**Autonomous mobile robot with tote rack**

**Who needs it**
- Small factories where people push totes of machined parts and dies between cells.
- We sell through dealers, whose fitters install and repair it on site with hand tools.

**What it does**
- Drives itself between stations, takes a tote from one and hands it over at the next, unaided.

**Goals**
- Carries 90 kg on its base, rack included; at least 65 kg of that is goods.
- At least 1.2 m/s on the level.
- 12 hours of work between charges.
- 1,000 robots a year.

**Must fit**
- Stacking tote 345 × 300 × 105 mm, travelling lengthwise.
- Station conveyors at 650 mm, whose ends stand out 150 mm from their frames.
- Totes that arrive up to 50 mm off line.

**Limits**
- Width at most 550 mm; turns on the spot in a 1.1 m aisle.
- Empty mass at most 90 kg, for dealers' tail lifts.
- Dry halls, IP20; concrete floors with dips up to 10 mm.

**Safety**
- ISO 3691-4 for driverless trucks.
- Near stations it creeps at 0.3 m/s. If it touches someone there, it must stop before its rigid body reaches them.
- Empty, it withstands a 200 N sideways push at the height of the tote's rim.

**Service**
- Panels over battery, drives and service socket come off without tools.

**Cost**
- Build cost at most €9,000, bought units included.

**Shop and suppliers**
- We assemble, wire and test in our own hall and have a small machine shop. Regular suppliers cast, weld, print, extrude, mould plastics and rubber, cut and fold sheet, coat, and build circuit boards.

## Design

## What the brief asks of the floor

I allow 62 kg for the base, so the laden robot weighs 62 + 90 = 152 kg. At 1 m/s² it needs 152 N, and about 30 N more for rolling. That is 9 N m at each of two 200 mm wheels.

The other hard cases are a 10 mm dip under a driven wheel, a touch at 0.3 m/s, and 200 N at the tote's rim, which is 150 N m of tipping moment on an empty robot.

## Choices that set the layout

| Choice | Taken | Weighed against it | Why that loses |
|---|---|---|---|
| Drive | Two wheels at mid-length, four casters | Driven wheels 250 mm further back | The nose is then 616 mm from the turning centre: a 1.2 m circle in a 1.1 m aisle |
| Wheel mounting | Sprung arms, body on casters | Six rigid wheels | A 10 mm dip leaves a driven wheel hanging |
| Handover | Belt on a slider bed | Driven rollers | Three rollers under a 345 mm tote mean a 115 mm pitch, so six driven rollers where the belt needs one |
| Chassis sheet | Aluminium | Steel of the same gauge | Floor, shelf and deck alone gain 11 kg, which takes 80 kg to 91 |
| Skins | Injection moulded | Vacuum formed | Bosses and locating pegs become extra glued pieces |

The battery lies low between the wheels, in a bay 166 mm wide. The belt ends 124 mm behind the bumper's face, so a station's 150 mm overhang reaches it with 26 mm to spare.

## Keeping the driven wheels on the floor

Each wheel hangs on a milled arm, pivoted 136 mm ahead of the axle. Two springs, compressed 17 mm at 5.2 N/mm each, press it down with 177 N. With the weight of arm, motor and wheel the tyre carries 236 N. Both tyres take 60% of the empty weight, and the payload goes to the casters.

- **Casters:** (1,491 − 472) / 4 = 255 N each on average, against 60 kg rated. Two can carry it all.
- **Dips:** the wheel can drop 12.5 mm. At 10 mm the tyre still has about 130 N.
- **Pivot height:** braking unloads the tyre by pivot height over arm length, 48/136 of the braking force. At friction 0.6 this leaves 117 N of grip per wheel. A pivot at axle height would leave 98 N.
- **Pivot bearings:** the wheel runs 52 mm outboard of the arm, so two bushes sit 36 mm apart in a fork.

## Wheel drive

A frameless 0.5 N m motor and a 30:1 planetary set give 14 N m rated and 39 N m peak, against the 9 N m needed. At 129 rpm the robot does 1.35 m/s. Two 70 mm bore bearings on a steel spindle carry the wheel, so the gears see torque only. The spring-applied brake gives 0.5 × 30 = 15 N m, or 150 N at the tyre. The tyre's grip therefore limits the stop: 234 N on 152 kg takes 0.6 m from full speed.

## Seeing people, and touching them

Only a scanner can stop the robot in time from 1.35 m/s, so a safety laser looks out through a slot at 195 mm. For the creep at stations, a bumper slides 45 mm on two sprung pins. Front skin and front skirt stand about 47 mm behind its face, so the whole stroke is free. Cams open two switches in the first 2 mm and hold them open. Slotted guides let the bumper yaw, so a knock at one corner also reaches a switch.

Stop button and bumper switches open two channels, each dropping one of two contactors in series.

## Belt and rack

At friction 0.3, 65 kg and its tote drag with 193 N. On a 50 mm roller that is 4.8 N m, against 5.5 N m rated and 13 N m peak. The roller's brake holds the belt under way. A bridge behind the tote keeps the load from riding back over the rear casters. All of the bed lies inside the belt's loop, so an endless belt slips on from the side, and two jack screws tension it.

Straight guide rails leave the tote 34 mm a side. Their front ends flare outward to leave 55 mm, wide enough for a tote 50 mm off line. The rail is 14 × 1.5 mm tube: 200 N at the tube's rear end, 143 mm beyond the stay, gives 171 MPa, against a yield of about 205 MPa for 304 annealed by the weld.

## Materials and processes at 1,000 a year

The cost limit rules out tooling for the frame. It is laser-cut sheet, riveted and screwed together, and one bulkhead serves all four corners. Moulds are spent on the curved skins.

| Pieces | Material | Process | What it asks of the shape |
|---|---|---|---|
| Floor, walls, bulkheads, shelf, deck, belt bed | Aluminium 5052 | Laser; floor, bulkheads and bed folded | Flat blanks, relieved corners |
| Caster seats, stop brackets, bumper bar | Steel S235, 6 mm | Laser, fold, zinc | Wide bend radii |
| Swing arm | 6061 | Mill | Motor seat and pivot eye in one set-up |
| Pivot fork | 6061 channel | Extrude, saw, mill the gap | Constant section |
| Hub, motor housing, post feet | 6061 | Turn | Round |
| Spindle, rotor shaft, pivot pin | C45 | Turn; shaft and pin ground | Round |
| Skins, skirts, bumper cover | PC-ABS V0 | Injection mould | 3 mm wall, tapered bosses |
| Runners, switch cams | Acetal | Saw, tap | Straight bar with a mitre |
| Rack members, end plate | 304, 1.5 mm | Laser; members folded | Open channels |
| Guide rails | 304 tube | Bend, weld | One bend |

**Bought:** battery (25.6 V, 72 Ah), casters, motors, gear sets, brakes, lasers, contactors, computer, motor roller, belt.

## Cables

Each drive's leads are clipped to its arm and rise in an S-shaped loop to one keyed plug under the shelf. The loop stays slack when the wheel hangs. All controller cables enter through the tray's walls and floor, so its lid lifts off alone.

## Building and servicing

Side frames are riveted on the bench and screwed to the floor. Drives, casters and bumper follow, then shelf, controller and deck, then battery and skins, and last the rack.

Magnets hold the skins, and pegs carry their weight. The battery door has a wing latch. With side skin and skirts off, a drive is freed by its plug, four fork screws and four stop-bracket screws. A strap riveted under the floor crosses below the arm's tail, so the drive's way out is to be tried on the first robot. If the tail catches, the strap must be screwed on instead, for fitters with hand tools.

## Check against the brief

The model does not yet have the three changes that this list asks for before release: its wheels still run 52 mm outboard of their arms, it has no pressure-sensitive edges at the rear, and its skirts are still screwed on.

- **90 kg on the base, 65 kg goods:** met; rack and tote take about 17 kg, which leaves 73.
- **1.2 m/s:** met, 1.35.
- **12 hours:** to be tested. 1,843 Wh allows 154 W on average, and a pack aged to 80% allows 123 W; I estimate about 120 W.
- **Tote, 650 mm height, 150 mm overhang:** met; the rails stand 368 mm apart for the 300 mm tote, the belt's top is at 650 mm, and 26 mm of the overhang is spare.
- **50 mm off line:** to be tested. The flare is wide enough, but the rail overlaps the tote's rim by only 4 mm in height. If a rim slips under it, the rails must sit lower on their uprights.
- **Width:** met, 500 mm over the lights, 540 with the wheels moved out, and at most 550 with the rear edges.
- **1.1 m aisle:** met, 0.92 m. The rack's rear corners set it, not the base: they lie 247 mm out and 388 mm back. Rear edges 30 mm deep on the 1.5 mm end plate, wrapped round the corners to at most 550 mm of width, make it up to 2 × √(275² + 419.5²) = 1,003 mm.
- **Empty mass:** met by estimate, 80 kg.
- **10 mm dips:** met, 12.5 mm.
- **IP20:** to be tested.
- **ISO 3691-4:** to be assessed. The rear has only sonars, so the robot must back off at a crawl. Anyone it touches there still meets the rigid body: before release, pressure-sensitive edges on the end plate and low across the base's back must open both stop channels, and give way by more than the stop from that crawl takes. They enlarge the turning circle, and the lower one must come off by hand with the skin over the battery door. The crawl's speed, the edges' profile and the lower one's plug are still to be worked out.
- **Touch at 0.3 m/s:** missed at the rear, as above, and at the sides, where a turn swings the rack's rigid rear corners outward. The rear edges must wrap round these corners, where the width limit leaves them 28 mm a side, and turns at stations must be slow enough to stop within that; this speed, and how far forward the edges must run, are still to be worked out. At the front it is to be tested. Without the springs' help the stop takes 2 + 8 + 29 = 39 of the 45 mm, with the drives cut 26 ms after the switches open. That delay must be measured; the 6 mm left allow 20 ms more. A 28 mm stroke would leave one millimetre even with the springs helping the brakes. The pins' guides are 43 mm long, which puts the pins 52 mm ahead of the fork screws' heads; guides of 60 mm would leave only 35 mm there.
- **200 N push:** missed, for want of a margin. The robot heels about 4° onto one tyre and should tip at roughly 208 N; if it weighs 3 kg less than estimated, nothing is left. Before release each wheel must move out 20 mm, which adds 785 × 20 / 755 = 21 N and makes the robot 540 mm wide. The arms must stay, or their forks would stand in the laser's view, so the pivot bushes are to be checked for 72 mm of overhang instead of 52. Still to be worked out are the drive's seat on the arm, and wider skins, deck and bumper: the tyres would reach 245 mm out, through today's side skins.
- **Panels without tools:** met by the skins over battery, drives and service socket, which only magnets hold. Missed by the skirts, which cover the drives' foot and have M4 screws: before release they need fasteners that turn by hand.
- **€9,000:** not costed; bought units, suppliers' parts and our own hours must be added up before release. Riveted sheet, the shared bulkhead and the single driven roller serve it.

design.py (build123d, millimetres) builds the pieces and their assembly, and ends with product, the parts list, where each made piece names the folder of its shop programs. Its other words: bodies: what moves as one, the first standing still; joins: how the copies of a body hold; joints: a tree, each at 0 in the pose drawn; after: joints that move first; holds_by: the pair that keeps a setting, or hand, or load; loose: taken away before the rest moves; stops: copies that meet at the end of a range; couples: gears, screws, belts and cables; followers: pushed along until they touch; rolls: how it runs on the floor; springs: their two ends; cables: drawn only; order: each copy with the way it comes from, and how far; show: about six seconds of the product at work; along: threaded on before the wire is fixed; carries: the load of its use; yearly: how many are made in a year; spec: the ratings, loads, sizes and flows of such a product; drives: what moves each axis; tools: tool points with their payload; unit: two parts of one bought reducer or screw. Part 1 of 4:

FILE: design.py
"""Autonomous mobile robot, 90 kg class, with a tote rack. +y is forward; the origin lies on the floor between the drive wheels.
Chassis, skins and rack are drawn from that datum, the drive's pieces from the swing arm's outer face, bought units from their seats."""
import functools
import itertools
import math

from build123d import *


UP, DOWN, RIGHT, LEFT, FORE, AFT = (Vector(v) for v in ((0, 0, 1), (0, 0, -1), (1, 0, 0), (-1, 0, 0), (0, 1, 0), (0, -1, 0)))
CUT = Mode.SUBTRACT
CLEAR = {3: 3.4, 4: 4.5, 5: 5.5, 6: 6.6, 8: 9, 12: 12.5}  # clearance holes, ISO 273 up to M8
CLINCH = {3: (4.2, 6.3, 1.5), 4: (5.4, 7.9, 2), 5: (6.4, 8.7, 2), 6: (8.7, 11, 4)}  # clinch nuts: hole, body, height
PITCH = {3: 0.5, 4: 0.7, 5: 0.8, 6: 1, 8: 1.25, 12: 1.75}
TAP_DEPTH = {3: 8, 4: 10, 5: 12, 6: 15, 8: 18}  # blind threads
BEND_R = {1.5: 1.5, 2: 2, 3: 4, 6: 6}  # inside radius by thickness
RIVET_HOLE, GROMMET_HOLE, LOOM_HOLE, LEAD_IN = 4.9, 20, 35, 0.5
GROMMET_BORE = {GROMMET_HOLE: 15, LOOM_HOLE: 28}


def pm(half, about=0):
    return about - half, about + half


# Outer body
HEIGHT, SKIN, SEAM = 383, 3, 1
CREASE_Y, CORNER_X, CORNER_R, END_SAG = 228, 187, 40, 40
NOSE_SET, NOSE_CORNER_X, NOSE_R, NOSE_SAG = 30, 195, 100, 43  # front skin and skirt are set back so far from the half length
BUMPER_SET = 47  # and lie so far behind the bumper
FLANK = [(30, 345, 232, 238, 232), (230, 349.5, 238, 247, 234), (364, 347.5, 236, 237, 226)]  # z, half length; half widths at rear crease, waist, front crease
SHOULDER = [(0, 0, 0), (7, 2, 25), (14, 6.5, 42), (21, 15, 58)]  # rise above the flank, inset, slope
ROOF_SLOPE, FACET_SLOPE, FACET_TURN = 2, 22, 38
SKIRT_Z, HEM_Z = FLANK[0][0], 50
NOTCH_X, NOTCH_TOP_X, NOTCH_Z = 104, 89, 68
DOOR_TOP, DOOR_X, SERVICE_X = 326, 178, -120
SONAR_Z, SONAR_PITCH, SONAR_D, SONAR_L = 357, 59, 22, 15
RECESS_L, RECESS_H, RECESS_Y, RECESS_R = 216, 28, 343, 455
LIGHT_Y, LIGHT_Z, LIGHT_D, LIGHT_X = -50, 222, 180, 235
LENS_RIM, LENS_CROWN, LENS_WALL, LIGHT_PAD = 9, 15, 2, 2.5
LIGHT_BOARD_D, LIGHT_BOARD_BORE, LIGHT_PCD, LENS_PCD = 164, 112, 126, 90
SCAN_Z, SCAN_SLOT, SCAN_END = 195, 24, 112
MAGNET_D, MAGNET_H, STRIKE_X, STRIKE_Y, FRONT_STRIKE_Y = 15, 5, 225, 305, 285
PEG_D, PEG_L, PEG_Z, LEG_X, LEG_Y, LOW_STRIKE_Z = 10, 8, 310, 191, -268, 68

# Chassis: riveted sheet, and plate where the wheels knock
SHEET, THICK, FLANGE, RIVET_LINE = 3, 6, 26, 16
BAY, BAY_END, FLOOR_Z, SHELF_Z = 83, 302, 42, 255
WALL, FLOOR_TOP, SHELF_TOP = BAY + SHEET, FLOOR_Z + SHEET, SHELF_Z + SHEET
CASTER_X, CASTER_Y, CASTER_H, CASTER_D, CASTER_W, TRAIL = 153, 221, 100, 75, 41, 20
BULKHEAD_Y, BULKHEAD_X, BULKHEAD_Z = 160, 200, CASTER_H + THICK
MID_Z = (BULKHEAD_Z + SHELF_Z) / 2
FLOOR_RIM = BULKHEAD_Z - 35
OUTRIGGER_Y, OUTRIGGER_W, STRAP_Y, STRAP_W = -135, 40, 125, 30
BAR_Y, BAR_W, BAR_H, BAR_X, DECK_T = 145, 30, 20, 190, 5
DECK_Z = HEIGHT - DECK_T
BAR_Z = DECK_Z - BAR_H
BATTERY_W, BATTERY_L, BATTERY_H, BATTERY_STOP, STOP_FLANGE = 158, 400, 192, 170, 36
RUNNER_X, RUNNER_W, RUNNER_H, RUNNER_Y, RUNNER_RAMP = 55, 20, 10, (-BAY_END, BATTERY_STOP - 5), 30
BATTERY_Z, HANDLE_Z, BATTERY_PLUG_X, BATTERY_PLUG_T, POWER_PLUG_Z, DATA_PLUG_Z = FLOOR_TOP + RUNNER_H, 70, 55, 16, 140, 106
CONTACT_X, CONTACT_Y, INSULATOR_T, SPRING_WASHER_T = 23, -240, 8, 1.2
LUG_HOLE, LUG_B, LUG_T, LUG_L, LUG_TUBE, LUG_INNER, LUG_BARREL = 5.3, 8.5, 1.7, 20, 4.8, 3.1, 7
HINGE_X, HINGE_R, HINGE_HOLE, LOCK_X, SOCKET_X = 92, 5, 28, -60, 148

# Suspension
WHEEL_D, WHEEL_W, TRACK = 200, 50, 400
AXLE_Z = WHEEL_D / 2
ARM_FACE, ARM_T, ARM_TOP = 160, 24, 60
ARM_X = ARM_FACE - ARM_T / 2
PIVOT_Y, PIVOT_Z, EYE_R, PIN_D, BUSH_D = 136, 48, 16, 16, 18  # a low pivot, so that thrust and braking change the wheel's load little
SWING = (-5.2, 1.3)  # 12.5 down into a dip, and 3 up onto the buffer: a body that heels soon stands on the tyre, which lies outside the casters
FORK_GAP, FORK_STOCK, FORK_CHEEK, FORK_BACK, FORK_DEPTH, FORK_R, FORK_Z = 26.3, 0.5, 11, 6, 46, 2, (PIVOT_Z - EYE_R, 248)
FORK_W = FORK_GAP + 2 * FORK_CHEEK
TAIL_Z, TAIL_H, TAIL_DROP, TAIL_RISE, BUFFER_Y, BUFFER_D, BUFFER_H = 135, 20, 24, 6, -120, 20, 15
STOP_LOW, STOP_HIGH = TAIL_Z - TAIL_H / 2 - TAIL_DROP - BUFFER_H, TAIL_Z + TAIL_H / 2 + TAIL_RISE + BUFFER_H
SPRING_Y, SPRING_D, SPRING_WIRE, SPRING_COILS, SPRING_FREE, SEAT_T, SEAT_H = 22, 30, 3, 8, 93, 8, 22  # 236 N on each tyre leave 40 % of the weight on the casters
SPRING_Z = AXLE_Z + ARM_TOP + SEAT_T
SPRING_L = SHELF_Z - SHEET - SEAT_T - SPRING_Z

# Drive: z runs outward from the swing arm's face
RATIO, MOTOR_D, STATOR_D, GEAR_D, DRIVE_FLANGE_D = 30, 78, 60, 60, 106
DRIVE_PCD, SHIELD_PCD, BRAKE_PCD, HUB_PCD, CARRIER_PCD, DOWEL_PCD, DOWEL_D, DOWEL_L, END_PLAY = 92, 69, 40, 107, 28, 55, 3, 10, 0.2
PILOT_D, CARRIER_DOWEL_D, CARRIER_DOWEL_L, DOWEL_PLAY, DOWEL_SEAT = 12, 5, 12, 0.03, 3.1
LEAD_R, LEAD_HOLE, PHASE_ANGLES, HALL_ANGLE, HALL_PLUG_R = 26, 6, (72, 90, 108), 210, 15.5
LEAD_POST_L, LEAD_POST_Z, LEAD_CLIP_Y, LEAD_CLIP_D, LEAD_CLIP_T = 30, 52, 14, 12, 1.2
LEAD_LOOP_R, LEAD_LOOP_HIGH, LEAD_LOOP_LOW = 20, 197, 167  # the S between clip and plug, from the floor; still slack when the wheel hangs
DRIVE_SOCKET_X, DRIVE_SOCKET_Y, DRIVE_SOCKET_L, DRIVE_SOCKET_FLANGE, DRIVE_PLUG_L = 106, 85, 14, 3, 45
MOTOR_BACK, SHIELD_BACK, SHIELD_FRONT, STACK_Z, STACK_L, BRAKE_L, SPACER_L = -26, -32, -23, -3.5, 10, 25, 5
MOTOR_FLANGE, MOTOR_NOSE, FRONT_BEARING, SUN_Z, SHAFT_TIP, SHAFT_TAIL, KEYS_Z = 5, 12, 3, 14, 26, -47, (-37, 20)
REAR_BEARING, ENCODER_Z = SHIELD_FRONT - 7, SHIELD_BACK - BRAKE_L - SPACER_L
HOLDER_D, HOLDER_Z, ENCODER_MAGNET_D, ENCODER_MAGNET_H = 9, (ENCODER_Z + 2, SHAFT_TAIL + 5), 6, 2.5
SPINDLE_FLANGE, GEAR_END, SPINDLE_END, WHEEL_BEARINGS = 14, 54, 56, (24, 40)
CLIP_Z, CLIP_GROOVE_D, CLIP_GROOVE_W = WHEEL_BEARINGS[1] + 10, 67, 2.65
HUB_Z = (TRACK - WHEEL_W) / 2 - ARM_FACE
RIM_D, TYRE_SEAT_D, RIM_T, TYRE_SQUEEZE = 140, 124, 6, 2
CAP_Z = HUB_Z + WHEEL_W - RIM_T
CARRIER_Z = CAP_Z - 2
MOTOR_CAP_D, MOTOR_CAP_L, MOTOR_CAP_WALL = 62, 37, 2

# Bumper and lasers
LASER_BACK, LASER_AXIS, LOW_LASER_Y, LOW_VIEW_X = 207, 53, 262, 125
BUMPER_Y, BUMPER_TRAVEL, BUMPER_X = 331, 45, 223
WING_X, WING_L, WING_TURN, WING_Z = 138, 48, 20, (112, 156)
NOSE_W, NOSE_H, NOSE_Z, NOSE_FRONT = 75, 25, 135, BUMPER_Y - BUMPER_TRAVEL
NOSE_LOW, NOSE_TOP = pm(NOSE_H / 2, NOSE_Z)
GUIDE_X, GUIDE_Y, GUIDE_Z, GUIDE_W, GUIDE_L, GUIDE_H, GUIDE_BORE = 120, 246.5, 122, 50, 33, 40, 24  # short, so that the pins stay clear of the fork screws
GUIDE_XS, GUIDE_ZS = pm(GUIDE_W / 2, WALL + GUIDE_W / 2 - GUIDE_X), pm(GUIDE_H / 2, 5)  # from the pin's axis
GUIDE_T, GUIDE_HOLE, GUIDE_PLAY = 5, 10.3, 3
GUIDE_SPAN = GUIDE_L + 2 * GUIDE_T
BUMPER_SPRING_D, BUMPER_SPRING_WIRE, BUMPER_SPRING_COILS, BUMPER_SPRING_FREE = 24, 2, 6, 69
BUMPER_SPRING_L = BUMPER_Y - GUIDE_Y - GUIDE_SPAN / 2
SWITCH_X, SWITCH_Y, SWITCH_L, PLUNGER_D, PLUNGER_L = 60, 274, 48, 6, 17
CAM_W, CAM_H, CAM_FLAT, CAM_RAMP, CAM_LIFT = 20, 10, 49, 30, 4
CAM_Z = NOSE_TOP + PLUNGER_L - CAM_LIFT

# Controller
THIN, CASE_X, CASE_Y, CASE_TOP, BOARD_T, STANDOFF_L, WAY_X, WAY_Z = 2, 140, 125, 327, 1.6, 8, 70, 300
BOARD_Z = SHELF_TOP + STANDOFF_L
POWER_BOARD, DRIVE_BOARD, COMPUTER, BOARD_EDGE = (220, 64), (114, 80), (100, 72), 5
DRIVE_PLUGS = {"supply": (-36, 20), "motor": (0, 30), "brake": (42, 18), "feedback": (20, -34), "bus": (-24, -35)}
POWER_PLUGS = {"sonars": (-82, -26), "buttons": (-60, -26), "stop": (-32, -26), "contactor A": (-14, -26), "contactor B": (14, -26), "battery data": (36, -26), "supply": (88, -26),
               "left bumper": (-84, 26), "low laser": (-68, 26), "laser": (-40, 26), "right bumper": (-12, 26), "rack": (44, 25), "computer": (68, 25),
               "left light": (-105, 0), "right light": (105, 0), "left drive": (-96, 8), "right drive": (96, 8)}
FUSE_H, DIODE_H, MODULE_H, LOOM_Z = 32, 20, 36, 340
CONVERTER_X, CONVERTER_Y, CONVERTER_W, CONVERTER_L, CONVERTER_H = 140, 222, 74, 64, 32
FUSE_Z, TERMINAL_Z, MODULE_Z = SHELF_TOP + FUSE_H, SHELF_TOP + 54, HEIGHT + THIN + MODULE_H

# Operator panel and aerials
PANEL_W, PANEL_L, PANEL_Y = 172, 72, -261
STOP_AT, SCREEN_AT, SCREEN_W, SCREEN_L = (-59, -254), (5, -262), 71, 53
LCD_Y, LCD_W, LCD_L, LCD_T = SCREEN_AT[1] + 2.5, 76.9, 63.9, 8  # the outline of a 3.5 inch module
BUTTONS_AT = {"Brake button": (-46, -280), "Off button": (59, -251), "On button": (64, -276), "Key switch": (-65, -280)}
AERIAL_X, AERIAL_Y, AERIAL_H = 148, -218, 112

# Rack: with its tote it weighs about 17 kg, of the 90 that the base carries
RACK_X, RACK_REAR, RACK_FRONT, RACK_Z, RACK_TOP = 247, -388, 250, 548, 652
RACK_T, RACK_LIP, RACK_LEDGE, RACK_BOLT_X = 1.5, 205, 183, 194
LEDGE_Z, LEDGE_WINDOWS = RACK_Z + RACK_T, ((-205, -140), (-88, 26), (198, 236))
FRAME_X, FRAME_Y, FRAME_L, FRAME_FOOT, WINDOW_W, WINDOW_Z, WINDOW_PITCH = 222, -30, 296, 189, 96, (402, 508), 136
POST_X, POST_PITCH, POST_D, FOOT_D, FOOT_H, FOOT_FLOOR = 170, 164, 20, 36, 10, 5
POST_L = LEDGE_Z - HEIGHT - FOOT_FLOOR
TRAY_X, BEARER_FOOT, BEARER_TOP, BELT_WAY_Z = 203, LEDGE_Z + THIN, 600, 591
BEARERS_Y, BEARER_WEB, BEARER_WAY_X, BEARER_WAY_Z = (-280, FRAME_Y - POST_PITCH / 2, FRAME_Y + POST_PITCH / 2, 175), 16, 150, 571
PLATE_X, PLATE_Z, PLATE_R = 226, (576, 709), 15
RAIL_X, RAIL_Z, RAIL_D, RAIL_REAR, RAIL_RUN, RAIL_CHAMFER, FLARE, FLARE_R, FLARE_L = 191, 758, 14, -380, 542, 1, 18, 60, 59
RAIL_WALL, PLUG_HEAD, PLUG_L = 1.5, 3, 8
UPRIGHT_X, UPRIGHTS_Y, UPRIGHT_T, UPRIGHT_W, UPRIGHT_H, STAY_D, STAY_L, STAY_SLOPE = 222, (-237, 95), 12, 25, 105, 10, 30, 20
UPRIGHT_FOOT, STAY_Z = LEDGE_Z - RACK_TOP, RAIL_Z - RACK_TOP - (UPRIGHT_X - RAIL_X) * math.tan(math.radians(STAY_SLOPE))
BARRIER_Z, EYE_X, EYES_Y, SPARE_EYES_Y, EYE_Z = 29, 232, (205, -332), (-205, -56, 130), 32
CONSOLE_X, CONSOLE_Y, CONSOLE_TOP, HOOD_T = 150, (-160, 10), 540, 1.5
DISPLAY_W, DISPLAY_H, DISPLAY_Z = 162, 72, 491
MODULE_Y, CONSOLE_WAY_Z, HATCH_W, HATCH_H, HATCH_Z = -45, 517, 236, 116, 462
TOTE_W, TOTE_L, TOTE_H, TOTE_Y, TOTE_RIM, TOTE_WALL, GRIP_W = 300, 345, 105, -86, 14, 2.5, 140

# Belt conveyor
BELT_W, BELT_T, BELT_Z, TOTE_RUN = 350, 1.2, 650, 280
ROLLER_D, ROLLER_Y, IDLER_Y, ROLLER_AXLE_D, AXLE_FLATS = 50, -357, 216.5, 12, 10  # the 1300 belt is stretched by 0.3 %
TAKE_UP, SLACK, JACK_W, JACK_H, JACK_L, JACK_SCREW_L = 12, 8, 15, 20, 34, 40  # the idler's travel tightens by a further 1.8 %, or slackens by 1.2 %
BED_X, BED_Y, CHEEK_H, RIBS_Y, RIB_W, RIB_H = 180, (-318, 188), 32, (-230, -60, 110), 44, 22
TOTE_STOP_W, TOTE_STOP_H = 45, 16
TRAY_Z, TOTE_STOP_Y = BELT_Z - BELT_T, TOTE_Y - TOTE_L / 2
JACK_X, JACK_Y = BED_X + SHEET + JACK_W / 2, IDLER_Y - SLACK - ROLLER_AXLE_D / 2
ROLLER_Z = TRAY_Z - ROLLER_D / 2


# A spot is a point on a face and the way out of that face: it places a hole and the fastener in it.
def spots(way, xs, ys, zs):
    return [(Vector(p), way) for p in itertools.product(*(v if isinstance(v, tuple) else (v,) for v in (xs, ys, zs)))]


def ring(way, pcd, z, count, start=0):
    return [(Vector(pcd / 2, 0, z).rotate(Axis.Z, start + 360 * k / count), way) for k in range(count)]


def sides(right):
    return [tuple(Vector(-v.X, v.Y, v.Z) for v in spot) for spot in right] + right


def ends(front):
    return [tuple(Vector(v.X, -v.Y, v.Z) for v in spot) for spot in front] + front


def behind(row, grip):
    return [(p - way * grip, -way) for p, way in row]


def raised(row, by):
    return [(p + way * by, way) for p, way in row]


def on(places, row):
    return [((at * Pos(p)).position, (at * Pos(way)).position - at.position) for at in places for p, way in row]


def seats(row):
    return [Plane(p, z_dir=way).location for p, way in row]


def corner_holes(size, z=BOARD_T):
    return spots(UP, pm(size[0] / 2 - BOARD_EDGE), pm(size[1] / 2 - BOARD_EDGE), z)


# Places of the copies, left before right
HERE, BOTH_ENDS = [Location()], [Rot(0, 0, 180), Location()]
TURNED_OVER = Pos(0, 0, 2 * MID_Z) * Rot(0, 180, 0)
BAY_WALLS = [Pos(-WALL - BAY, 0, 0), Location()]
BULKHEADS = [end * side for end in BOTH_ENDS for side in (TURNED_OVER, Location())]
CASTERS = [Pos(x, y, CASTER_H) for x in pm(CASTER_X) for y in pm(CASTER_Y)]
CASTER_SEATS = [Pos(0, y, 0) * side for side in BOTH_ENDS for y in pm(CASTER_Y)]
DRIVES = [Plane((s * ARM_FACE, 0, AXLE_Z), (0, s, 0), (s, 0, 0)).location for s in (-1, 1)]
ARMS = [Plane((x + ARM_T / 2, 0, AXLE_Z), FORE, RIGHT).location for x in pm(ARM_X)]
ARM_PLANES = [Pos(x, 0, 0) for x in pm(ARM_X)]
SKIRT_BRACKETS = [Pos(0, STRAP_Y, 0) * side for side in BOTH_ENDS]
SIDE_STRIKE, FRONT_STRIKE, END_STRIKE, DOOR_STRIKE = 110, 110, 140, -55
SKIN_BRACKETS = ([Pos(s * STRIKE_X, y, SHELF_TOP) * Rot(0, 0, -90 * s) for s in (-1, 1) for y in pm(SIDE_STRIKE)]
                 + [Pos(x, FRONT_STRIKE_Y, SHELF_TOP) for x in pm(FRONT_STRIKE)]
                 + [Pos(x, -STRIKE_Y, SHELF_TOP) * Rot(0, 0, 180) for x in (-END_STRIKE, DOOR_STRIKE, END_STRIKE)])
CONTACTS = [Pos(x, CONTACT_Y, FLOOR_Z - INSULATOR_T - SHEET) for x in pm(CONTACT_X)]
LIGHTS = [Plane((s * LIGHT_X, LIGHT_Y, LIGHT_Z), (0, s, 0), (s, 0, 0)).location for s in (-1, 1)]
POWER_AT, COMPUTER_AT, DRIVE_BOARDS = [Pos(0, 9, BOARD_Z)], [Pos(0, 81, BOARD_Z) * Rot(0, 0, 180)], [Pos(x, -67, BOARD_Z) for x in pm(60)]
CONTACTORS, FUSE_AT, DIODE_AT = ([Pos(x, -232, SHELF_TOP) for x in xs] for xs in ((-10, -85), (85,), (160,)))
CONVERTER_AT = [Pos(CONVERTER_X, CONVERTER_Y, SHELF_TOP)]
SPEAKERS = [Plane((x, BULKHEAD_Y + SHEET, 308), RIGHT, FORE).location for x in pm(165)]
LASER_AT, LOW_LASER_AT = [Pos(0, LASER_BACK, SCAN_Z)], [Pos(0, LOW_LASER_Y, NOSE_LOW)]
GUIDE_BLOCKS = [Pos(x, GUIDE_Y, GUIDE_Z) * side for x, side in zip(pm(GUIDE_X), BOTH_ENDS)]
CAMS = [Pos(x, BUMPER_Y, CAM_Z + CAM_H / 2) for x in pm(SWITCH_X)]
HINGE_AT, LOCK_AT = [Pos(HINGE_X, -STRIKE_Y - HINGE_R, MID_Z)], [Plane((LOCK_X, -STRIKE_Y, MID_Z), LEFT, AFT).location]
STOP_BUTTON = [Pos(*STOP_AT, HEIGHT + THIN)]
UPRIGHTS = [Pos(s * UPRIGHT_X, y, RACK_TOP) * Rot(0, 0, 90 - 90 * s) for s in (-1, 1) for y in UPRIGHTS_Y]
RAILS = [Pos(s * RAIL_X, RAIL_REAR, RAIL_Z) * Rot(0, 90 - 90 * s, 0) for s in (-1, 1)]
EYES = [Pos(s * EYE_X, y, RACK_TOP) * Rot(0, 0, 90 - 90 * s) for s, y in zip((-1, 1), EYES_Y)]
BEARERS, RIBS = ([Pos(0, y, 0) for y in ys] for ys in (BEARERS_Y, RIBS_Y))
ROLLER_AT, IDLER_AT = ([Plane((0, y, ROLLER_Z), FORE, RIGHT).location] for y in (ROLLER_Y, IDLER_Y))
JACKS = [Pos(x, JACK_Y, ROLLER_Z) for x in pm(JACK_X)]
DISPLAY_AT = [Plane((0, CONSOLE_Y[0] + HOOD_T, DISPLAY_Z), RIGHT, AFT).location]
IO_AT = [Pos(0, MODULE_Y, HEIGHT + THIN)]

# Rivet rows
SEAT_RIVETS = spots(LEFT, BAY, (*pm(37), *pm(20)), CASTER_H - 20)
BULKHEAD_RIVETS = spots(LEFT, BAY, BULKHEAD_Y + RIVET_LINE, pm(45, MID_Z))
FOOT_RIVETS = spots(DOWN, pm(25, 140), BULKHEAD_Y + RIVET_LINE, CASTER_H)
HEAD_RIVETS = behind(FOOT_RIVETS, SHELF_TOP + SHEET - CASTER_H)
BATTERY_STOP_RIVETS = spots(RIGHT, WALL, BATTERY_STOP + STOP_FLANGE - 10, pm(25, MID_Z))
SPRING_WALL_RIVETS, SPRING_SHELF_RIVETS = spots(LEFT, BAY, (-40, 0, 40), 210), spots(UP, 156, pm(45), SHELF_TOP)
POST_RIVETS = spots(LEFT, BAY, RIVET_LINE - STRIKE_Y, pm(55, MID_Z))
HINGE_RIVETS = spots(AFT, pm(HINGE_HOLE), HINGE_R - SHEET, pm(HINGE_HOLE))
OUTRIGGER_RIVETS = spots(UP, pm(32), OUTRIGGER_Y, FLOOR_TOP)
BRACKET_RIVETS = spots(DOWN, pm(9), -RIVET_LINE, -SHEET)  # heads toward the battery

# Screw rows of chassis and drives
FLOOR_SCREWS = spots(RIGHT, WALL + SHEET, (*pm(285), *pm(170), *pm(70)), FLOOR_Z + 18)
RUNNER_SCREWS, INSULATOR_SCREWS = spots(DOWN, RUNNER_X, (-50, 140), FLOOR_Z), spots(DOWN, RUNNER_X, CONTACT_Y, FLOOR_Z)
CONTACT_SCREWS, CONTACT_STUD = spots(DOWN, pm(8), 12, 0), spots(UP, 0, -14, SHEET)
DOOR_BUFFER = spots(FORE, 0, -BAY_END, BATTERY_Z + HANDLE_Z)
OUTRIGGER_SCREWS, SKIRT_BRACKET_SCREWS = (spots(DOWN, pm(204), y, FLOOR_Z - SHEET) for y in (OUTRIGGER_Y, STRAP_Y))
SKIRT_END_SCREWS, SKIRT_SIDE_SCREWS = ends(spots(DOWN, pm(72), 290, FLOOR_Z)), OUTRIGGER_SCREWS + SKIRT_BRACKET_SCREWS
SKIRT_END_HEADS = raised(SKIRT_END_SCREWS, FLOOR_Z - SKIRT_Z - 1)
STOP_SCREWS = spots(AFT, pm((FORK_GAP + FORK_CHEEK) / 2), -BULKHEAD_Y - SHEET, pm(12, TAIL_Z))
FORK_SCREWS = spots(FORE, pm((FORK_GAP + FORK_CHEEK) / 2), BULKHEAD_Y + SHEET, pm(MID_Z - STOP_SCREWS[0][0].Z, MID_Z))
STRAP_SCREWS = spots(RIGHT, FORK_W / 2 + SHEET, STRAP_Y, (94, 114))
BUFFERS = spots(UP, 0, BUFFER_Y, STOP_LOW) + spots(DOWN, 0, BUFFER_Y, STOP_HIGH)
PIVOT = spots(RIGHT, FORK_W / 2, PIVOT_Y, PIVOT_Z)
ARM_EYE = spots(UP, PIVOT_Y, PIVOT_Z - AXLE_Z, 0)
ARM_SEATS, UPPER_SEATS = spots(FORE, pm(SPRING_Y), ARM_TOP, -ARM_T / 2), spots(DOWN, ARM_X, pm(SPRING_Y), SHELF_Z - SHEET)
DRIVE_SCREWS = ring(DOWN, DRIVE_PCD, -ARM_T, 4, 45)
SHIELD_SCREWS, MOTOR_CAP_SCREWS = ring(DOWN, SHIELD_PCD, SHIELD_BACK, 4, 45), ring(DOWN, SHIELD_PCD, SHIELD_BACK, 2)
BRAKE_SCREWS, GEAR_DOWELS = ring(DOWN, BRAKE_PCD, SHIELD_BACK, 3, 30), ring(UP, DOWEL_PCD, MOTOR_NOSE, 4)
MOTOR_LEADS = [spot for angle in (*PHASE_ANGLES, HALL_ANGLE) for spot in ring(DOWN, 2 * LEAD_R, SHIELD_BACK, 1, angle)]
DRIVE_SOCKETS = spots(DOWN, pm(DRIVE_SOCKET_X), DRIVE_SOCKET_Y, SHELF_Z)
POST_THREADS = spots(UP, -LEAD_CLIP_Y, LEAD_POST_Z, 0) + spots(DOWN, LEAD_CLIP_Y, LEAD_POST_Z, -ARM_T)  # one for the left, one for the right side
LEAD_POSTS = on(ARMS[:1], POST_THREADS[:1]) + on(ARMS[1:], POST_THREADS[1:])
HUB_SCREWS, CARRIER_SCREWS = ring(UP, HUB_PCD, CAP_Z + RIM_T, 6), ring(UP, CARRIER_PCD, CAP_Z + RIM_T, 4, 45)
CARRIER_DOWELS = ring(UP, CARRIER_PCD, CARRIER_Z, 2)
BLOCK_HOLES, GUIDE_THREADS = spots(RIGHT, GUIDE_XS[1], pm(9), 19), ends(spots(FORE, -24, GUIDE_L / 2, pm(8)))
NOSE_SCREWS = on(GUIDE_BLOCKS, BLOCK_HOLES)
GUIDES, SWITCHES = spots(FORE, pm(GUIDE_X), GUIDE_Y + GUIDE_SPAN / 2, GUIDE_Z), spots(UP, pm(SWITCH_X), SWITCH_Y, NOSE_TOP)
GUIDE_PINS, CAM_THREADS = raised(GUIDES, BUMPER_SPRING_L), spots(FORE, pm(5), 0, 0)
COVER_SCREWS, COVER_PADS = spots(AFT, pm(110), BUMPER_Y, (98, 160)), spots(FORE, pm(30), BUMPER_Y + THICK, 140)
LOW_LASER_SCREWS = spots(UP, pm(15), 0, 0)
LASER_SCREWS, LASER_FOOT_SCREWS = spots(AFT, pm(36), 0, (82, 106)), spots(UP, pm(22), LASER_BACK - 20, SHELF_TOP + SHEET)
CASE_SCREWS, LID_SCREWS = spots(UP, pm(100), pm(113), SHELF_TOP + THIN), spots(UP, pm(CASE_X - 13), pm(90), CASE_TOP)
EAR_SCREWS, SPEAKER_SCREWS = spots(UP, pm(27), 0, 4), spots(UP, pm(21), pm(21), 1)
CONVERTER_SCREWS = spots(UP, pm(CONVERTER_W / 2 + 7), 0, 4)
SHELF_UNIT_SCREWS = on(CONTACTORS + FUSE_AT + DIODE_AT, EAR_SCREWS) + on(CONVERTER_AT, CONVERTER_SCREWS)
POWER_HOLES = corner_holes(POWER_BOARD) + spots(UP, 0, pm(POWER_BOARD[1] / 2 - BOARD_EDGE), BOARD_T)
BOARD_SCREWS = on(POWER_AT, POWER_HOLES) + on(DRIVE_BOARDS, corner_holes(DRIVE_BOARD)) + on(COMPUTER_AT, corner_holes(COMPUTER))
BAR_SCREWS, DECK_SCREWS = spots(DOWN, (-120, 0, 120), BAR_Y, BAR_Z - SHEET), spots(UP, (*pm(180), *pm(160)), BAR_Y, HEIGHT)  # the deck comes off with the rack on it
LIGHT_SCREWS = sides([spot for angle in (-30, 75) for spot in ring(UP, LIGHT_PCD, LIGHT_PAD + BOARD_T, 1, angle)])  # symmetric, so that one board fits both skins
LENS_SCREWS, LIGHT_PLUG = ring(DOWN, LENS_PCD, -SKIN, 3, 30), spots(UP, 0, LIGHT_PCD / 2, LIGHT_PAD)
SERVICE_SOCKET = spots(AFT, -SOCKET_X, -STRIKE_Y, MID_Z)

# Magnets hold the skins and pegs locate them; both where they meet their steel strikers
SIDE_MAGNETS = spots(RIGHT, STRIKE_X, pm(SIDE_STRIKE), 330) + spots(RIGHT, STRIKE_X, (OUTRIGGER_Y, STRAP_Y), LOW_STRIKE_Z)
FRONT_MAGNETS = spots(FORE, pm(FRONT_STRIKE), FRONT_STRIKE_Y, (280, 340))
REAR_MAGNETS = spots(AFT, pm(END_STRIKE), -STRIKE_Y, 340) + spots(AFT, pm(LEG_X), LEG_Y, 120)
DOOR_MAGNETS = spots(AFT, (DOOR_STRIKE, END_STRIKE), -STRIKE_Y, 285) + spots(AFT, (-105, END_STRIKE), -STRIKE_Y, 120)
SERVICE_MAGNETS = spots(AFT, -SOCKET_X, -STRIKE_Y, (285, 120))
BRACKET_PEG, REAR_PEGS, POST_PEG = spots(FORE, 0, 0, PEG_Z - SHELF_TOP), spots(AFT, pm(LEG_X), LEG_Y, MID_Z), spots(AFT, SOCKET_X, -STRIKE_Y, 215)
SIDE_PEGS, FRONT_PEGS, DOOR_PEGS = (on(SKIN_BRACKETS[k:k + 2], BRACKET_PEG) for k in (2, 4, 7))
SERVICE_PEGS = on(SKIN_BRACKETS[6:7], BRACKET_PEG) + on([TURNED_OVER], POST_PEG)

# Cable ways, those through the shelf not over the battery
BATTERY_WAY, CHARGE_WAY, SERVICE_WAY, NOSE_WAY = (135, -265), (108, -278), (-108, -262), (70, 200)
SHELF_WAYS = [(Vector(*xy, SHELF_TOP), UP) for xy in (BATTERY_WAY, CHARGE_WAY, SERVICE_WAY)] + sides(spots(UP, *NOSE_WAY, SHELF_TOP))
MEMBER_WAYS = spots(FORE, (-WAY_X, 0, WAY_X), BULKHEAD_Y + SHEET, WAY_Z)
TRAY_WAYS = ends(spots(FORE, (-WAY_X, 0, WAY_X), CASE_Y, WAY_Z))
CASE_WAYS = sides(spots(RIGHT, CASE_X, LIGHT_Y, WAY_Z))
DECK_WAY = spots(UP, 0, -90, HEIGHT)
BEARER_WAYS = spots(FORE, pm(BEARER_WAY_X), -BEARER_WEB, BEARER_WAY_Z)
CONSOLE_WAYS = sides(spots(RIGHT, CONSOLE_X, MODULE_Y, CONSOLE_WAY_Z))

# Rows on the outside
SONARS = [(Vector(x, RECESS_R - RECESS_Y - math.sqrt(RECESS_R ** 2 - x ** 2) + SONAR_L + 1, SONAR_Z), AFT) for x in (SONAR_PITCH * (k - 1.5) for k in range(4))]
PANEL_SCREWS = spots(UP, pm(PANEL_W / 2 - 6), pm(PANEL_L / 2 - 6, PANEL_Y), HEIGHT + THIN)
BUTTONS = [(Vector(*xy, HEIGHT + THIN), UP) for xy in BUTTONS_AT.values()]
AERIALS = spots(UP, pm(AERIAL_X), AERIAL_Y, HEIGHT)
FRAME_SCREWS = spots(UP, FRAME_FOOT + 10, pm(130, FRAME_Y), HEIGHT + RACK_T)
POSTS = spots(UP, pm(POST_X), BEARERS_Y[1:3], HEIGHT)
RACK_SCREWS, OVERHANG_SCREWS = (spots(UP, RACK_BOLT_X, ys, BEARER_FOOT) for ys in (BEARERS_Y[1:3], BEARERS_Y[::3]))
DECK_EARTH, RACK_EARTH = spots(UP, -218, -210, HEIGHT), spots(UP, 212, -348, LEDGE_Z)
BED_SCREWS, TRAY_SCREWS = spots(UP, pm(TRAY_X - 7), -BEARER_WEB - 12, BEARER_TOP + SHEET), spots(UP, pm(BED_X - 16), 0, TRAY_Z)
JACK_HOLES, ROLLER_NUTS = spots(RIGHT, JACK_W / 2, (-28, -14), 0), sides(spots(RIGHT, BED_X + SHEET, ROLLER_Y, ROLLER_Z))
JACK_TIPS, JACK_BLOCK_SCREWS = on(JACKS, spots(FORE, 0, 0, 0)), sides(on(JACKS[1:], JACK_HOLES))
TOTE_STOP_SCREWS = spots(UP, UPRIGHT_X, TOTE_STOP_Y - 18, RACK_TOP + SHEET)
PLATE_SCREWS, TIE_SCREWS = (spots(way, 215, y, (587, 635)) for way, y in ((AFT, RACK_REAR - RACK_T), (FORE, RACK_FRONT + SHEET)))
STAY_WAY = RIGHT.rotate(Axis.Y, STAY_SLOPE)
UPRIGHT_SCREWS, STAY_HOLE = spots(DOWN, 0, pm(7), UPRIGHT_FOOT - RACK_T), raised(spots(STAY_WAY, 0, 0, STAY_Z), UPRIGHT_T / 2 / STAY_WAY.X)
SET_SCREW, BARRIER_SCREWS = spots(FORE, 0, UPRIGHT_W / 2, STAY_Z), spots(RIGHT, UPRIGHT_T / 2, 0, pm(16, BARRIER_Z))
EYE_FOOT_SCREWS, EYE_SCREWS = spots(UP, -12, pm(8), THIN), spots(RIGHT, THIN, 0, pm(10, EYE_Z))
SPARE_SCREWS = on([Pos(EYE_X, y, RACK_TOP - THIN) for y in SPARE_EYES_Y], EYE_FOOT_SCREWS)
CONSOLE_SCREWS = spots(UP, pm(112), (-110, -20), HEIGHT + THIN)
HOOD_SCREWS = spots(UP, pm(CONSOLE_X - 13), (-135, -15), CONSOLE_TOP)
DISPLAY_SCREWS, HATCH_SCREWS = spots(UP, pm(105), pm(30), HOOD_T), spots(FORE, pm(HATCH_W / 2 + 10), CONSOLE_Y[1] + HOOD_T, pm(45, HATCH_Z))


# Features
def outline(*corners):
    """A closed sketch through corners (u, v) or (u, v, radius)."""
    if sum(a[0] * b[1] - a[1] * b[0] for a, b in zip(corners, corners[1:] + corners[:1])) < 0:
        corners = corners[::-1]
    with BuildSketch(mode=Mode.PRIVATE) as sketch:
        Polygon(*(c[:2] for c in corners), align=None)
        for u, v, radius in (c for c in corners if len(c) == 3):
            fillet(sketch.vertices().sort_by_distance((u, v, 0))[0], radius)
    return sketch.sketch


def oblong(us, vs, radius=0):
    return outline(*((us[i], vs[j], radius)[:3 if radius else 2] for i, j in ((0, 0), (1, 0), (1, 1), (0, 1))))


def symmetric(*half):
    """An outline from its right half."""
    return outline(*half, *((-c[0], *c[1:]) for c in half[::-1]))


def bent(t, *line):
    """The section of a sheet with square bends; the metal lies left of the line."""
    ways = [(Vector(b) - Vector(a)).normalized() for a, b in zip(line, line[1:])]
    lefts = [Vector(-w.Y, w.X) * t for w in ways]
    near, far = [], []
    for k, p in enumerate(line):
        q = Vector(p) + sum(lefts[max(k - 1, 0):k + 1], Vector())
        if 0 < k < len(ways):
            outside = ways[k - 1].cross(ways[k]).Z > 0
            near.append((*p, BEND_R[t] + t * outside))
            far.append((q.X, q.Y, BEND_R[t] + t * (not outside)))
        else:
            near.append(p)
            far.append((q.X, q.Y))
    return outline(*near, *far[::-1])


def prism(axis, span, sketch, mode=Mode.ADD, taper=0):
    """Extrudes a sketch over a span of x (sketch in y, z), y (in x, z) or z (in x, y)."""
    plane, way = {"x": (Plane.YZ, RIGHT), "y": (Plane.XZ, FORE), "z": (Plane.XY, UP)}[axis]
    length = span[1] - span[0]
    face = (Pos(way * span[0]) * plane.location * sketch).face()
    if face.normal_at().dot(way) * length < 0:
        face = -face
    return extrude(face, abs(length), dir=way * math.copysign(1, length), taper=taper, mode=mode)


def block(xs, ys, zs, radius=0, mode=Mode.ADD):
    return prism("z", zs, oblong(xs, ys, radius), mode)


def turned(profile, row=None, mode=Mode.ADD):
    """Revolves a profile of (diameter, z) about z, or about each spot of a row."""
    solid = Solid.revolve((Plane.XZ.location * outline(*((d / 2, *rest) for d, *rest in profile))).face(), 360, Axis.Z)
    add([at * solid for at in seats(row)] if row else solid, mode=mode)


def disc(d, z0, z1, bore=0, row=None, mode=Mode.ADD):
    turned([(bore, z0), (d, z0), (d, z1), (bore, z1)], row, mode)


def holes(d, row, depth=10):
    disc(d, -depth, 0, row=row, mode=CUT)


def countersunk(m, row, depth=10):
    """Holes for ISO 10642 heads."""
    head = 2.24 * m
    turned([(0, 0), (head, 0), (CLEAR[m], (CLEAR[m] - head) / 2), (CLEAR[m], -depth), (0, -depth)], row, CUT)


def tapped(m, row):
    """Blind threads, drilled three pitches deeper."""
    core, depth, floor = m - PITCH[m], TAP_DEPTH[m], -TAP_DEPTH[m] - 3 * PITCH[m]
    turned([(0, 0), (m, 0), (m, -depth), (core, -depth), (core, floor), (0, floor - 0.3 * core)], row, CUT)


def peg_slots(row):
    """Close above and below a skin's peg, with play sideways for the moulding's shrinkage."""
    with BuildSketch(*(Plane(p, UP, way) for p, way in row), mode=Mode.PRIVATE) as slots:
        SlotOverall(PEG_D + 1.3, PEG_D + 0.3, rotation=90)
    extrude(slots.sketch, -SHEET, mode=CUT)


# Chassis
def make_bay_floor():
    """The side frames stand on its rims by their caster seats."""
    with BuildPart() as floor:
        prism("y", pm(BAY_END), bent(SHEET, (-WALL - SHEET, FLOOR_RIM), (-WALL - SHEET, FLOOR_Z), (WALL + SHEET, FLOOR_Z), (WALL + SHEET, FLOOR_RIM)))
        block(pm(35), (LOW_LASER_Y - 20, BAY_END + 10), (FLOOR_Z, FLOOR_TOP), 5, CUT)  # the low laser hangs here
        block(pm(38), pm(25, CONTACT_Y), (FLOOR_Z, FLOOR_TOP), 5, CUT)  # clears the charging contacts' studs
        holes(RIVET_HOLE, OUTRIGGER_RIVETS)
        holes(CLEAR[5], sides(FLOOR_SCREWS))
        holes(CLEAR[4], sides(RUNNER_SCREWS + INSULATOR_SCREWS))
        holes(CLINCH[4][0], SKIRT_END_SCREWS)
    return floor.part


def latch_slot():
    prism("x", (BAY, WALL + SHEET), oblong(pm(3, 18 - STRIKE_Y), pm(23, MID_Z), 1.5), CUT)


def make_bay_wall():
    """Its nose is stepped back for the bumper's stroke and for the laser's view."""
    foot, step, chin, nose = FLOOR_TOP + 5, BATTERY_STOP + STOP_FLANGE + 2, BULKHEAD_Z + 4, NOSE_FRONT - 4
    with BuildPart() as wall:
        prism("x", (BAY, WALL), outline((-BAY_END, foot), (BAY_END, foot), (BAY_END, chin, 6), (nose, chin, 6), (nose, NOSE_TOP + 5, 6), (step, NOSE_TOP + 5, 10),
                                        (step, SHELF_Z), (-BAY_END, SHELF_Z)))
        for y in (-228, -105, 95):  # air for the battery, and a way for its leads
            prism("x", (BAY, WALL), oblong(pm(24, y), pm(45, MID_Z), 12), CUT)
        latch_slot()
        holes(CLINCH[5][0], FLOOR_SCREWS)
        holes(RIVET_HOLE, on(CASTER_SEATS[2:], SEAT_RIVETS) + ends(BULKHEAD_RIVETS) + BATTERY_STOP_RIVETS + SPRING_WALL_RIVETS + POST_RIVETS)
        holes(CLEAR[6], raised(NOSE_SCREWS[2:], -GUIDE_W))
    return wall.part


def make_caster_seat():
    with BuildPart() as seat:
        prism("y", pm(46), bent(THICK, (CASTER_X, BULKHEAD_Z), (WALL, BULKHEAD_Z), (WALL, BULKHEAD_Z - 35)))
        block((WALL + 18, CASTER_X + 27), pm(CASTER_Y - BULKHEAD_Y - 4), (CASTER_H, BULKHEAD_Z), 12)
        holes(CLEAR[12], spots(DOWN, CASTER_X, 0, CASTER_H))
        holes(RIVET_HOLE, SEAT_RIVETS + ends(on([Pos(0, -CASTER_Y, 0)], FOOT_RIVETS)))
    return seat.part


def make_bulkhead():
    """The same either way up, so that one piece serves all four corners."""
    tip, relief = BULKHEAD_Y + FLANGE, 9
    with BuildPart() as bulkhead:
        prism("x", (WALL + relief, BULKHEAD_X), bent(SHEET, (tip, SHELF_Z), (BULKHEAD_Y, SHELF_Z), (BULKHEAD_Y, BULKHEAD_Z), (tip, BULKHEAD_Z)))
        prism("z", (BULKHEAD_Z + relief, SHELF_Z - relief), bent(SHEET, (WALL, tip), (WALL, BULKHEAD_Y), (BULKHEAD_X, BULKHEAD_Y)))
        prism("y", (BULKHEAD_Y, tip), oblong((163, BULKHEAD_X + 10), pm(25, MID_Z), 3), CUT)  # for the laser's 240 degrees
        holes(RIVET_HOLE, BULKHEAD_RIVETS + FOOT_RIVETS + HEAD_RIVETS)
        holes(CLEAR[6], on([ARM_PLANES[1], ARM_PLANES[1] * TURNED_OVER], on(BOTH_ENDS[:1], STOP_SCREWS)))
    return bulkhead.part


def make_battery_stop():
    tip = BATTERY_STOP + STOP_FLANGE
    with BuildPart() as stop:
        prism("z", pm(38, MID_Z), bent(SHEET, (-BAY, tip), (-BAY, BATTERY_STOP), (BAY, BATTERY_STOP), (BAY, tip)))
        holes(RIVET_HOLE, sides(BATTERY_STOP_RIVETS))
    return stop.part


def make_outrigger():
    """Carries the rear skirt; its upturned ends are lower strikers for the side skins."""
    z, top = FLOOR_Z - SHEET, LOW_STRIKE_Z + 12
    with BuildPart() as outrigger:
        prism("y", pm(OUTRIGGER_W / 2, OUTRIGGER_Y), bent(SHEET, (-STRIKE_X, top), (-STRIKE_X, z), (STRIKE_X, z), (STRIKE_X, top)))
        holes(RIVET_HOLE, OUTRIGGER_RIVETS)
        holes(CLINCH[4][0], OUTRIGGER_SCREWS)
    return outrigger.part


def make_skirt_bracket():
    """Does the outrigger's job at the front, from the pivot bracket's cheek."""
    cheek, z = ARM_X + FORK_W / 2, FLOOR_Z - SHEET
    with BuildPart() as bracket:
        prism("y", pm(STRAP_W / 2), bent(SHEET, (cheek, STRAP_SCREWS[1][0].Z + 10), (cheek, z), (STRIKE_X, z), (STRIKE_X, LOW_STRIKE_Z + 12)))
        holes(CLEAR[5], on([Pos(ARM_X, -STRAP_Y, 0)], STRAP_SCREWS))
        holes(CLINCH[4][0], on([Pos(0, -STRAP_Y, 0)], SKIRT_BRACKET_SCREWS[1:]))
    return bracket.part


def make_shelf():
    side, front, end, cutout = STRIKE_X - SHEET, FRONT_STRIKE_Y - SHEET, END_STRIKE + 25, 54
    with BuildPart() as shelf:
        prism("z", (SHELF_Z, SHELF_TOP), symmetric((end, -BAY_END, 8), (side, -CREASE_Y, 20), (side, CREASE_Y, 20), (end, front, 8), (cutout, front, 4), (cutout, LASER_BACK - 3, 4)))
        holes(RIVET_HOLE, sides(ends(HEAD_RIVETS) + SPRING_SHELF_RIVETS) + on(SKIN_BRACKETS, BRACKET_RIVETS))
        holes(12, sides(UPPER_SEATS))
        holes(CLINCH[4][0], CASE_SCREWS + SHELF_UNIT_SCREWS)
        holes(CLINCH[5][0], LASER_FOOT_SCREWS)
        holes(GROMMET_HOLE, SHELF_WAYS)
        holes(20.2, DRIVE_SOCKETS)  # M20 x 1 panel sockets
    return shelf.part


def make_cross_member():
    web = BULKHEAD_Y + SHEET
    with BuildPart() as member:
        prism("x", pm(BULKHEAD_X), bent(SHEET, (BULKHEAD_Y + FLANGE, SHELF_TOP + SHEET), (web, SHELF_TOP + SHEET), (web, BAR_Z), (BAR_Y - 12, BAR_Z)))
        block(pm(52), (LASER_BACK - 33, LASER_BACK), (SHELF_TOP, SHELF_TOP + SHEET), 3, CUT)  # for the laser bracket's foot
        holes(RIVET_HOLE, sides(HEAD_RIVETS))
        holes(CLEAR[6], BAR_SCREWS)
        holes(LOOM_HOLE, MEMBER_WAYS)
        holes(48, on(SPEAKERS, spots(UP, 0, 0, 0)))
        holes(CLINCH[3][0], on(SPEAKERS, SPEAKER_SCREWS))
    return member.part


def make_load_bar():
    with BuildPart() as bar:
        block(pm(BAR_X), pm(BAR_W / 2, BAR_Y), (BAR_Z, DECK_Z))
        holes(6, BAR_SCREWS + DECK_SCREWS, BAR_H + DECK_T)
    return bar.part


DECK_THREADS = {3: raised(PANEL_SCREWS, -THIN), 4: raised(CONSOLE_SCREWS, -THIN) + raised(on(IO_AT, EAR_SCREWS), -THIN - 4), 6: DECK_EARTH}


def make_deck():
    rear, waist, front = (half - SHOULDER[2][1] for half in FLANK[-1][2:])
    end, span = CREASE_Y - SEAM / 2, (DECK_Z, HEIGHT)
    with BuildPart() as deck:
        with BuildSketch(Plane.XY.offset(DECK_Z)):
            with BuildLine():
                for s in (-1, 1):
                    ThreePointArc((s * rear, -end), (s * waist, 0), (s * front, end))
                Line((-rear, -end), (rear, -end))
                Line((-front, end), (front, end))
            make_face()
        extrude(amount=DECK_T, dir=UP)
        block(pm(PANEL_W / 2), (PANEL_Y - PANEL_L / 2, 0), span, 4)  # tongue under the operator panel
        block(pm(PANEL_W / 2 - 10), pm(LCD_L / 2 + 0.5, LCD_Y), span, 12, CUT)
        countersunk(6, ends(DECK_SCREWS))
        for m, row in DECK_THREADS.items():
            holes(m, row)
        holes(CLEAR[6], AERIALS)
        holes(CLEAR[8], POSTS)
        holes(CLINCH[6][0], sides(FRAME_SCREWS))
        holes(GROMMET_HOLE, DECK_WAY)
    return deck.part


def make_skin_bracket():
    with BuildPart() as bracket:
        prism("x", pm(18), bent(SHEET, (-FLANGE, 0), (0, 0), (0, 92)))
        holes(RIVET_HOLE, BRACKET_RIVETS)
        peg_slots(BRACKET_PEG)
    return bracket.part


def make_door_post():
    """Its stepped wing holds a leg of the rear skin."""
    step = SOCKET_X + 21
    with BuildPart() as post:
        prism("z", pm(70, MID_Z), bent(SHEET, (WALL, FLANGE + 2 - STRIKE_Y), (WALL, -STRIKE_Y), (step, -STRIKE_Y), (step, LEG_Y), (LEG_X + 12, LEG_Y)))
        latch_slot()
        holes(RIVET_HOLE, POST_RIVETS + on(HINGE_AT, HINGE_RIVETS))
        holes(12.2, sides(SERVICE_SOCKET))  # M12 x 1 panel socket
        peg_slots(POST_PEG + REAR_PEGS[1:])
    return post.part


def make_battery_door():
    with BuildPart() as door:
        prism("y", (-STRIKE_Y, -BAY_END), oblong((-WALL + 0.5, BAY - 4), (FLOOR_TOP + 10, SHELF_Z - 4), 4))
        holes(RIVET_HOLE, on(HINGE_AT, HINGE_RIVETS))
        holes(CLEAR[6], DOOR_BUFFER)
        with BuildSketch(Plane(LOCK_AT[0])):  # double-D hole for a 16 mm cam lock
            Circle(8.1)
            Rectangle(20, 13.7, mode=Mode.INTERSECT)
        extrude(amount=-SHEET, mode=CUT)
    return door.part


RAMP_L = RUNNER_H / math.tan(math.radians(RUNNER_RAMP))

def make_battery_runner():
    """Its ramp at the bay's mouth lifts the pack over the screws."""
    mouth, end = RUNNER_Y
    with BuildPart() as runner:
        prism("x", pm(RUNNER_W / 2, RUNNER_X), outline((mouth, FLOOR_TOP), (end, FLOOR_TOP), (end, BATTERY_Z), (mouth + RAMP_L, BATTERY_Z)))
        holes(4, RUNNER_SCREWS + INSULATOR_SCREWS, SHEET + RUNNER_H)
    return runner.part


def make_contact_insulator():
    span = (FLOOR_Z - INSULATOR_T, FLOOR_Z)
    with BuildPart() as insulator:
        block(pm(RUNNER_X + 12), pm(32, CONTACT_Y), span, 6)
        for p, _ in on(CONTACTS, CONTACT_STUD):  # the lugs lie on the copper itself
            block(pm(8, p.X), (CONTACT_Y - 45, p.Y + 8), span, 6, CUT)
        holes(CLEAR[4], raised(sides(INSULATOR_SCREWS), INSULATOR_T))
        holes(CLEAR[3], on(CONTACTS, CONTACT_SCREWS), SHEET + INSULATOR_T)
    return insulator.part


def make_charging_contact():
    with BuildPart() as contact:
        block(pm(17), pm(26), (0, SHEET), 5)
        countersunk(3, CONTACT_SCREWS)
        holes(5, CONTACT_STUD)
    return contact.part


def make_laser_bracket():
    with BuildPart() as bracket:
        prism("x", pm(48), bent(SHEET, (LASER_BACK - 32, SHELF_TOP), (LASER_BACK, SHELF_TOP), (LASER_BACK, WAY_Z + 16)))
        holes(CLEAR[5], LASER_FOOT_SCREWS)
        holes(CLEAR[5] + 0.5, raised(on(LASER_AT, LASER_SCREWS), SHEET))  # play to level the scan plane
        holes(18, spots(FORE, 0, LASER_BACK, WAY_Z))
    return bracket.part


def make_nose_bar():
    """Carries the low laser and both switches; the bumper bar lands on it at the end of its stroke."""
    with BuildPart() as bar:
        block(pm(BAY), (NOSE_FRONT - NOSE_W, NOSE_FRONT), (NOSE_LOW, NOSE_TOP))
        tapped(6, raised(NOSE_SCREWS, -GUIDE_W - SHEET))
        holes(12, SWITCHES, NOSE_H)  # M12 x 1
        holes(CLEAR[4], raised(on(LOW_LASER_AT, LOW_LASER_SCREWS), NOSE_H), NOSE_H)
    return bar.part


def make_guide_block():
    with BuildPart() as guide:
        block(GUIDE_XS, pm(GUIDE_L / 2), GUIDE_ZS)
        holes(GUIDE_BORE, spots(FORE, 0, GUIDE_L / 2, 0), GUIDE_L)
        holes(CLEAR[6], BLOCK_HOLES, GUIDE_W)
        tapped(4, GUIDE_THREADS)
    return guide.part


def guide_plate(inward, outward):
    """The pin may shift so far sideways in its slot."""
    with BuildPart() as guide:
        prism("y", pm(GUIDE_T / 2), oblong((GUIDE_XS[0] + 2, GUIDE_XS[1] + 2), pm(GUIDE_ZS[0]), 3))
        with BuildSketch(Plane.XZ), Locations(((outward - inward) / 2, 0)):
            SlotCenterToCenter(inward + outward, GUIDE_HOLE)
        extrude(amount=GUIDE_T, both=True, mode=CUT)
        holes(CLEAR[4], GUIDE_THREADS[:2], GUIDE_L)
    return guide.part


def make_front_guide():
    """The inner ends of the two slots centre the bumper."""
    return guide_plate(0, GUIDE_PLAY)


def make_rear_guide():
    """Its slot lets the bumper yaw, so that a knock at a corner reaches a switch and doesn't jam the pins."""
    return guide_plate(7, 8)


def make_bumper_bar():
    """Pins and cover bosses lie close together on its tall ends, and its wings back the cover's corners."""
    (low, high), (under, over), end, r = (NOSE_LOW + 2.5, WING_Z[1]), (88, CAM_Z + CAM_H + 4), WING_X - 6, BEND_R[THICK]
    along, out = (way.rotate(Axis.Z, -WING_TURN) for way in (RIGHT, FORE))
    heel = Vector(WING_X, BUMPER_Y)
    knee, tip = heel + Vector(math.tan(math.radians(WING_TURN / 2)), 1) * THICK, heel + along * WING_L
    toe = tip + out * THICK
    with BuildPart() as bar:
        prism("z", (under, over), symmetric((heel.X, heel.Y, r), (tip.X, tip.Y), (toe.X, toe.Y), (knee.X, knee.Y, r + THICK)))
        prism("y", pm(WING_L, BUMPER_Y), symmetric((92, low, 8), (100, under, 6), (end, under, 6), (end, WING_Z[0], 3), (BUMPER_X, WING_Z[0]), (BUMPER_X, high), (end, high, 3),
                                                   (end, over, 6), (46, over, 6), (36, high, 8)), Mode.INTERSECT)
        holes(CLEAR[6], raised(GUIDE_PINS, THICK))
        holes(CLEAR[4], COVER_SCREWS + raised(on(CAMS, CAM_THREADS), THICK))
    return bar.part


CAM_RAMP_L = CAM_H / math.tan(math.radians(CAM_RAMP))


def make_switch_cam():
    """Its ramp forces the switch open in the first 2 of the stroke, and its flat keeps it open for the rest."""
    low, high = pm(CAM_H / 2)
    with BuildPart() as cam:
        prism("x", pm(CAM_W / 2), outline((0, low), (0, high), (-CAM_FLAT - CAM_RAMP_L, high), (-CAM_FLAT, low)))
        tapped(4, CAM_THREADS)
    return cam.part


GUIDE_GROOVE, GUIDE_GROOVE_D, GUIDE_GROOVE_W, GUIDE_COLLAR = -BUMPER_SPRING_L - GUIDE_SPAN, 8, 1.05, BUMPER_TRAVEL - BUMPER_SPRING_L
GUIDE_PIN_PROFILE = [(8.95, GUIDE_GROOVE - 4), (9.95, GUIDE_GROOVE - 3.5), (9.95, GUIDE_COLLAR), (19, GUIDE_COLLAR), (19, -LEAD_IN), (18, 0)]


def make_bumper_pin():
    with BuildPart() as pin:
        turned([(0, GUIDE_PIN_PROFILE[0][1]), *GUIDE_PIN_PROFILE, (0, 0)])
        disc(12, GUIDE_GROOVE - GUIDE_GROOVE_W, GUIDE_GROOVE, GUIDE_GROOVE_D, mode=CUT)  # groove for DIN 6799 size 8
        tapped(6, spots(UP, 0, 0, 0))
    return pin.part


def make_spring(d, wire, length):
    with BuildPart() as spring:
        disc(d, 0, length, d - 2 * wire)
    return spring.part


def make_bumper_spring():
    return make_spring(BUMPER_SPRING_D, BUMPER_SPRING_WIRE, BUMPER_SPRING_L)


# Suspension
def make_suspension_spring():
    return make_spring(SPRING_D, SPRING_WIRE, SPRING_L)


def fork_section(gap):
    tip = BULKHEAD_Y - FORK_DEPTH
    return symmetric((FORK_W / 2, BULKHEAD_Y, 1), (FORK_W / 2, tip, FORK_R), (gap / 2 + LEAD_IN, tip), (gap / 2, tip + LEAD_IN), (gap / 2, BULKHEAD_Y - FORK_BACK, FORK_R))


BUSH_SEATS = sides(behind(PIVOT, FORK_CHEEK))
STRAP_THREADS = sides(raised(STRAP_SCREWS, -SHEET))  # in both cheeks, so that one piece serves left and right


def make_pivot_bracket():
    """The bushes sit in its cheeks, wide apart against the wheel's tilting moment; the gap is milled, and leaves arm and flanges 0.3 of play."""
    with BuildPart() as bracket:
        prism("z", FORK_Z, fork_section(FORK_GAP))
        holes(BUSH_D, PIVOT, FORK_W)  # H7
        turned([(0, 0), (BUSH_D + 2 * LEAD_IN, 0), (BUSH_D, -LEAD_IN), (0, -LEAD_IN)], BUSH_SEATS, CUT)
        tapped(6, raised(FORK_SCREWS, -SHEET))
        holes(5, STRAP_THREADS, FORK_CHEEK)
    return bracket.part


PIN_FIT, EYE_FIT = PIN_D - 0.01, PIN_D - 0.04  # h6, pressed into S7
PIN_PROFILE = [(PIN_FIT - 2, -FORK_W), (PIN_FIT, 1 - FORK_W), (PIN_FIT, -1), (PIN_FIT - 2, 0)]


def make_pivot_pin():
    with BuildPart() as pin:
        turned([(0, -FORK_W), *PIN_PROFILE, (0, 0)])
    return pin.part


(TAIL_LOW, TAIL_HIGH), (HEAD_LOW, HEAD_HIGH) = pm(TAIL_H / 2, TAIL_Z - AXLE_Z), pm(EYE_R, PIVOT_Z - AXLE_Z)
ARM_TAIL, ARM_HEAD, ARM_BELLY = BUFFER_Y - 17, PIVOT_Y + EYE_R, -DRIVE_FLANGE_D / 2
ARM_OUTLINE = [(ARM_TAIL, TAIL_HIGH, 3), (ARM_TAIL, TAIL_LOW, 3), (-72, TAIL_LOW, 20), (-44, ARM_BELLY, 30), (60, ARM_BELLY, 30), (115, HEAD_LOW, 30), (ARM_HEAD, HEAD_LOW, 15),
               (ARM_HEAD, HEAD_HIGH, 15), (122, HEAD_HIGH, 20), (50, ARM_TOP, 20), (-48, ARM_TOP, 30), (-92, TAIL_HIGH, 30)]
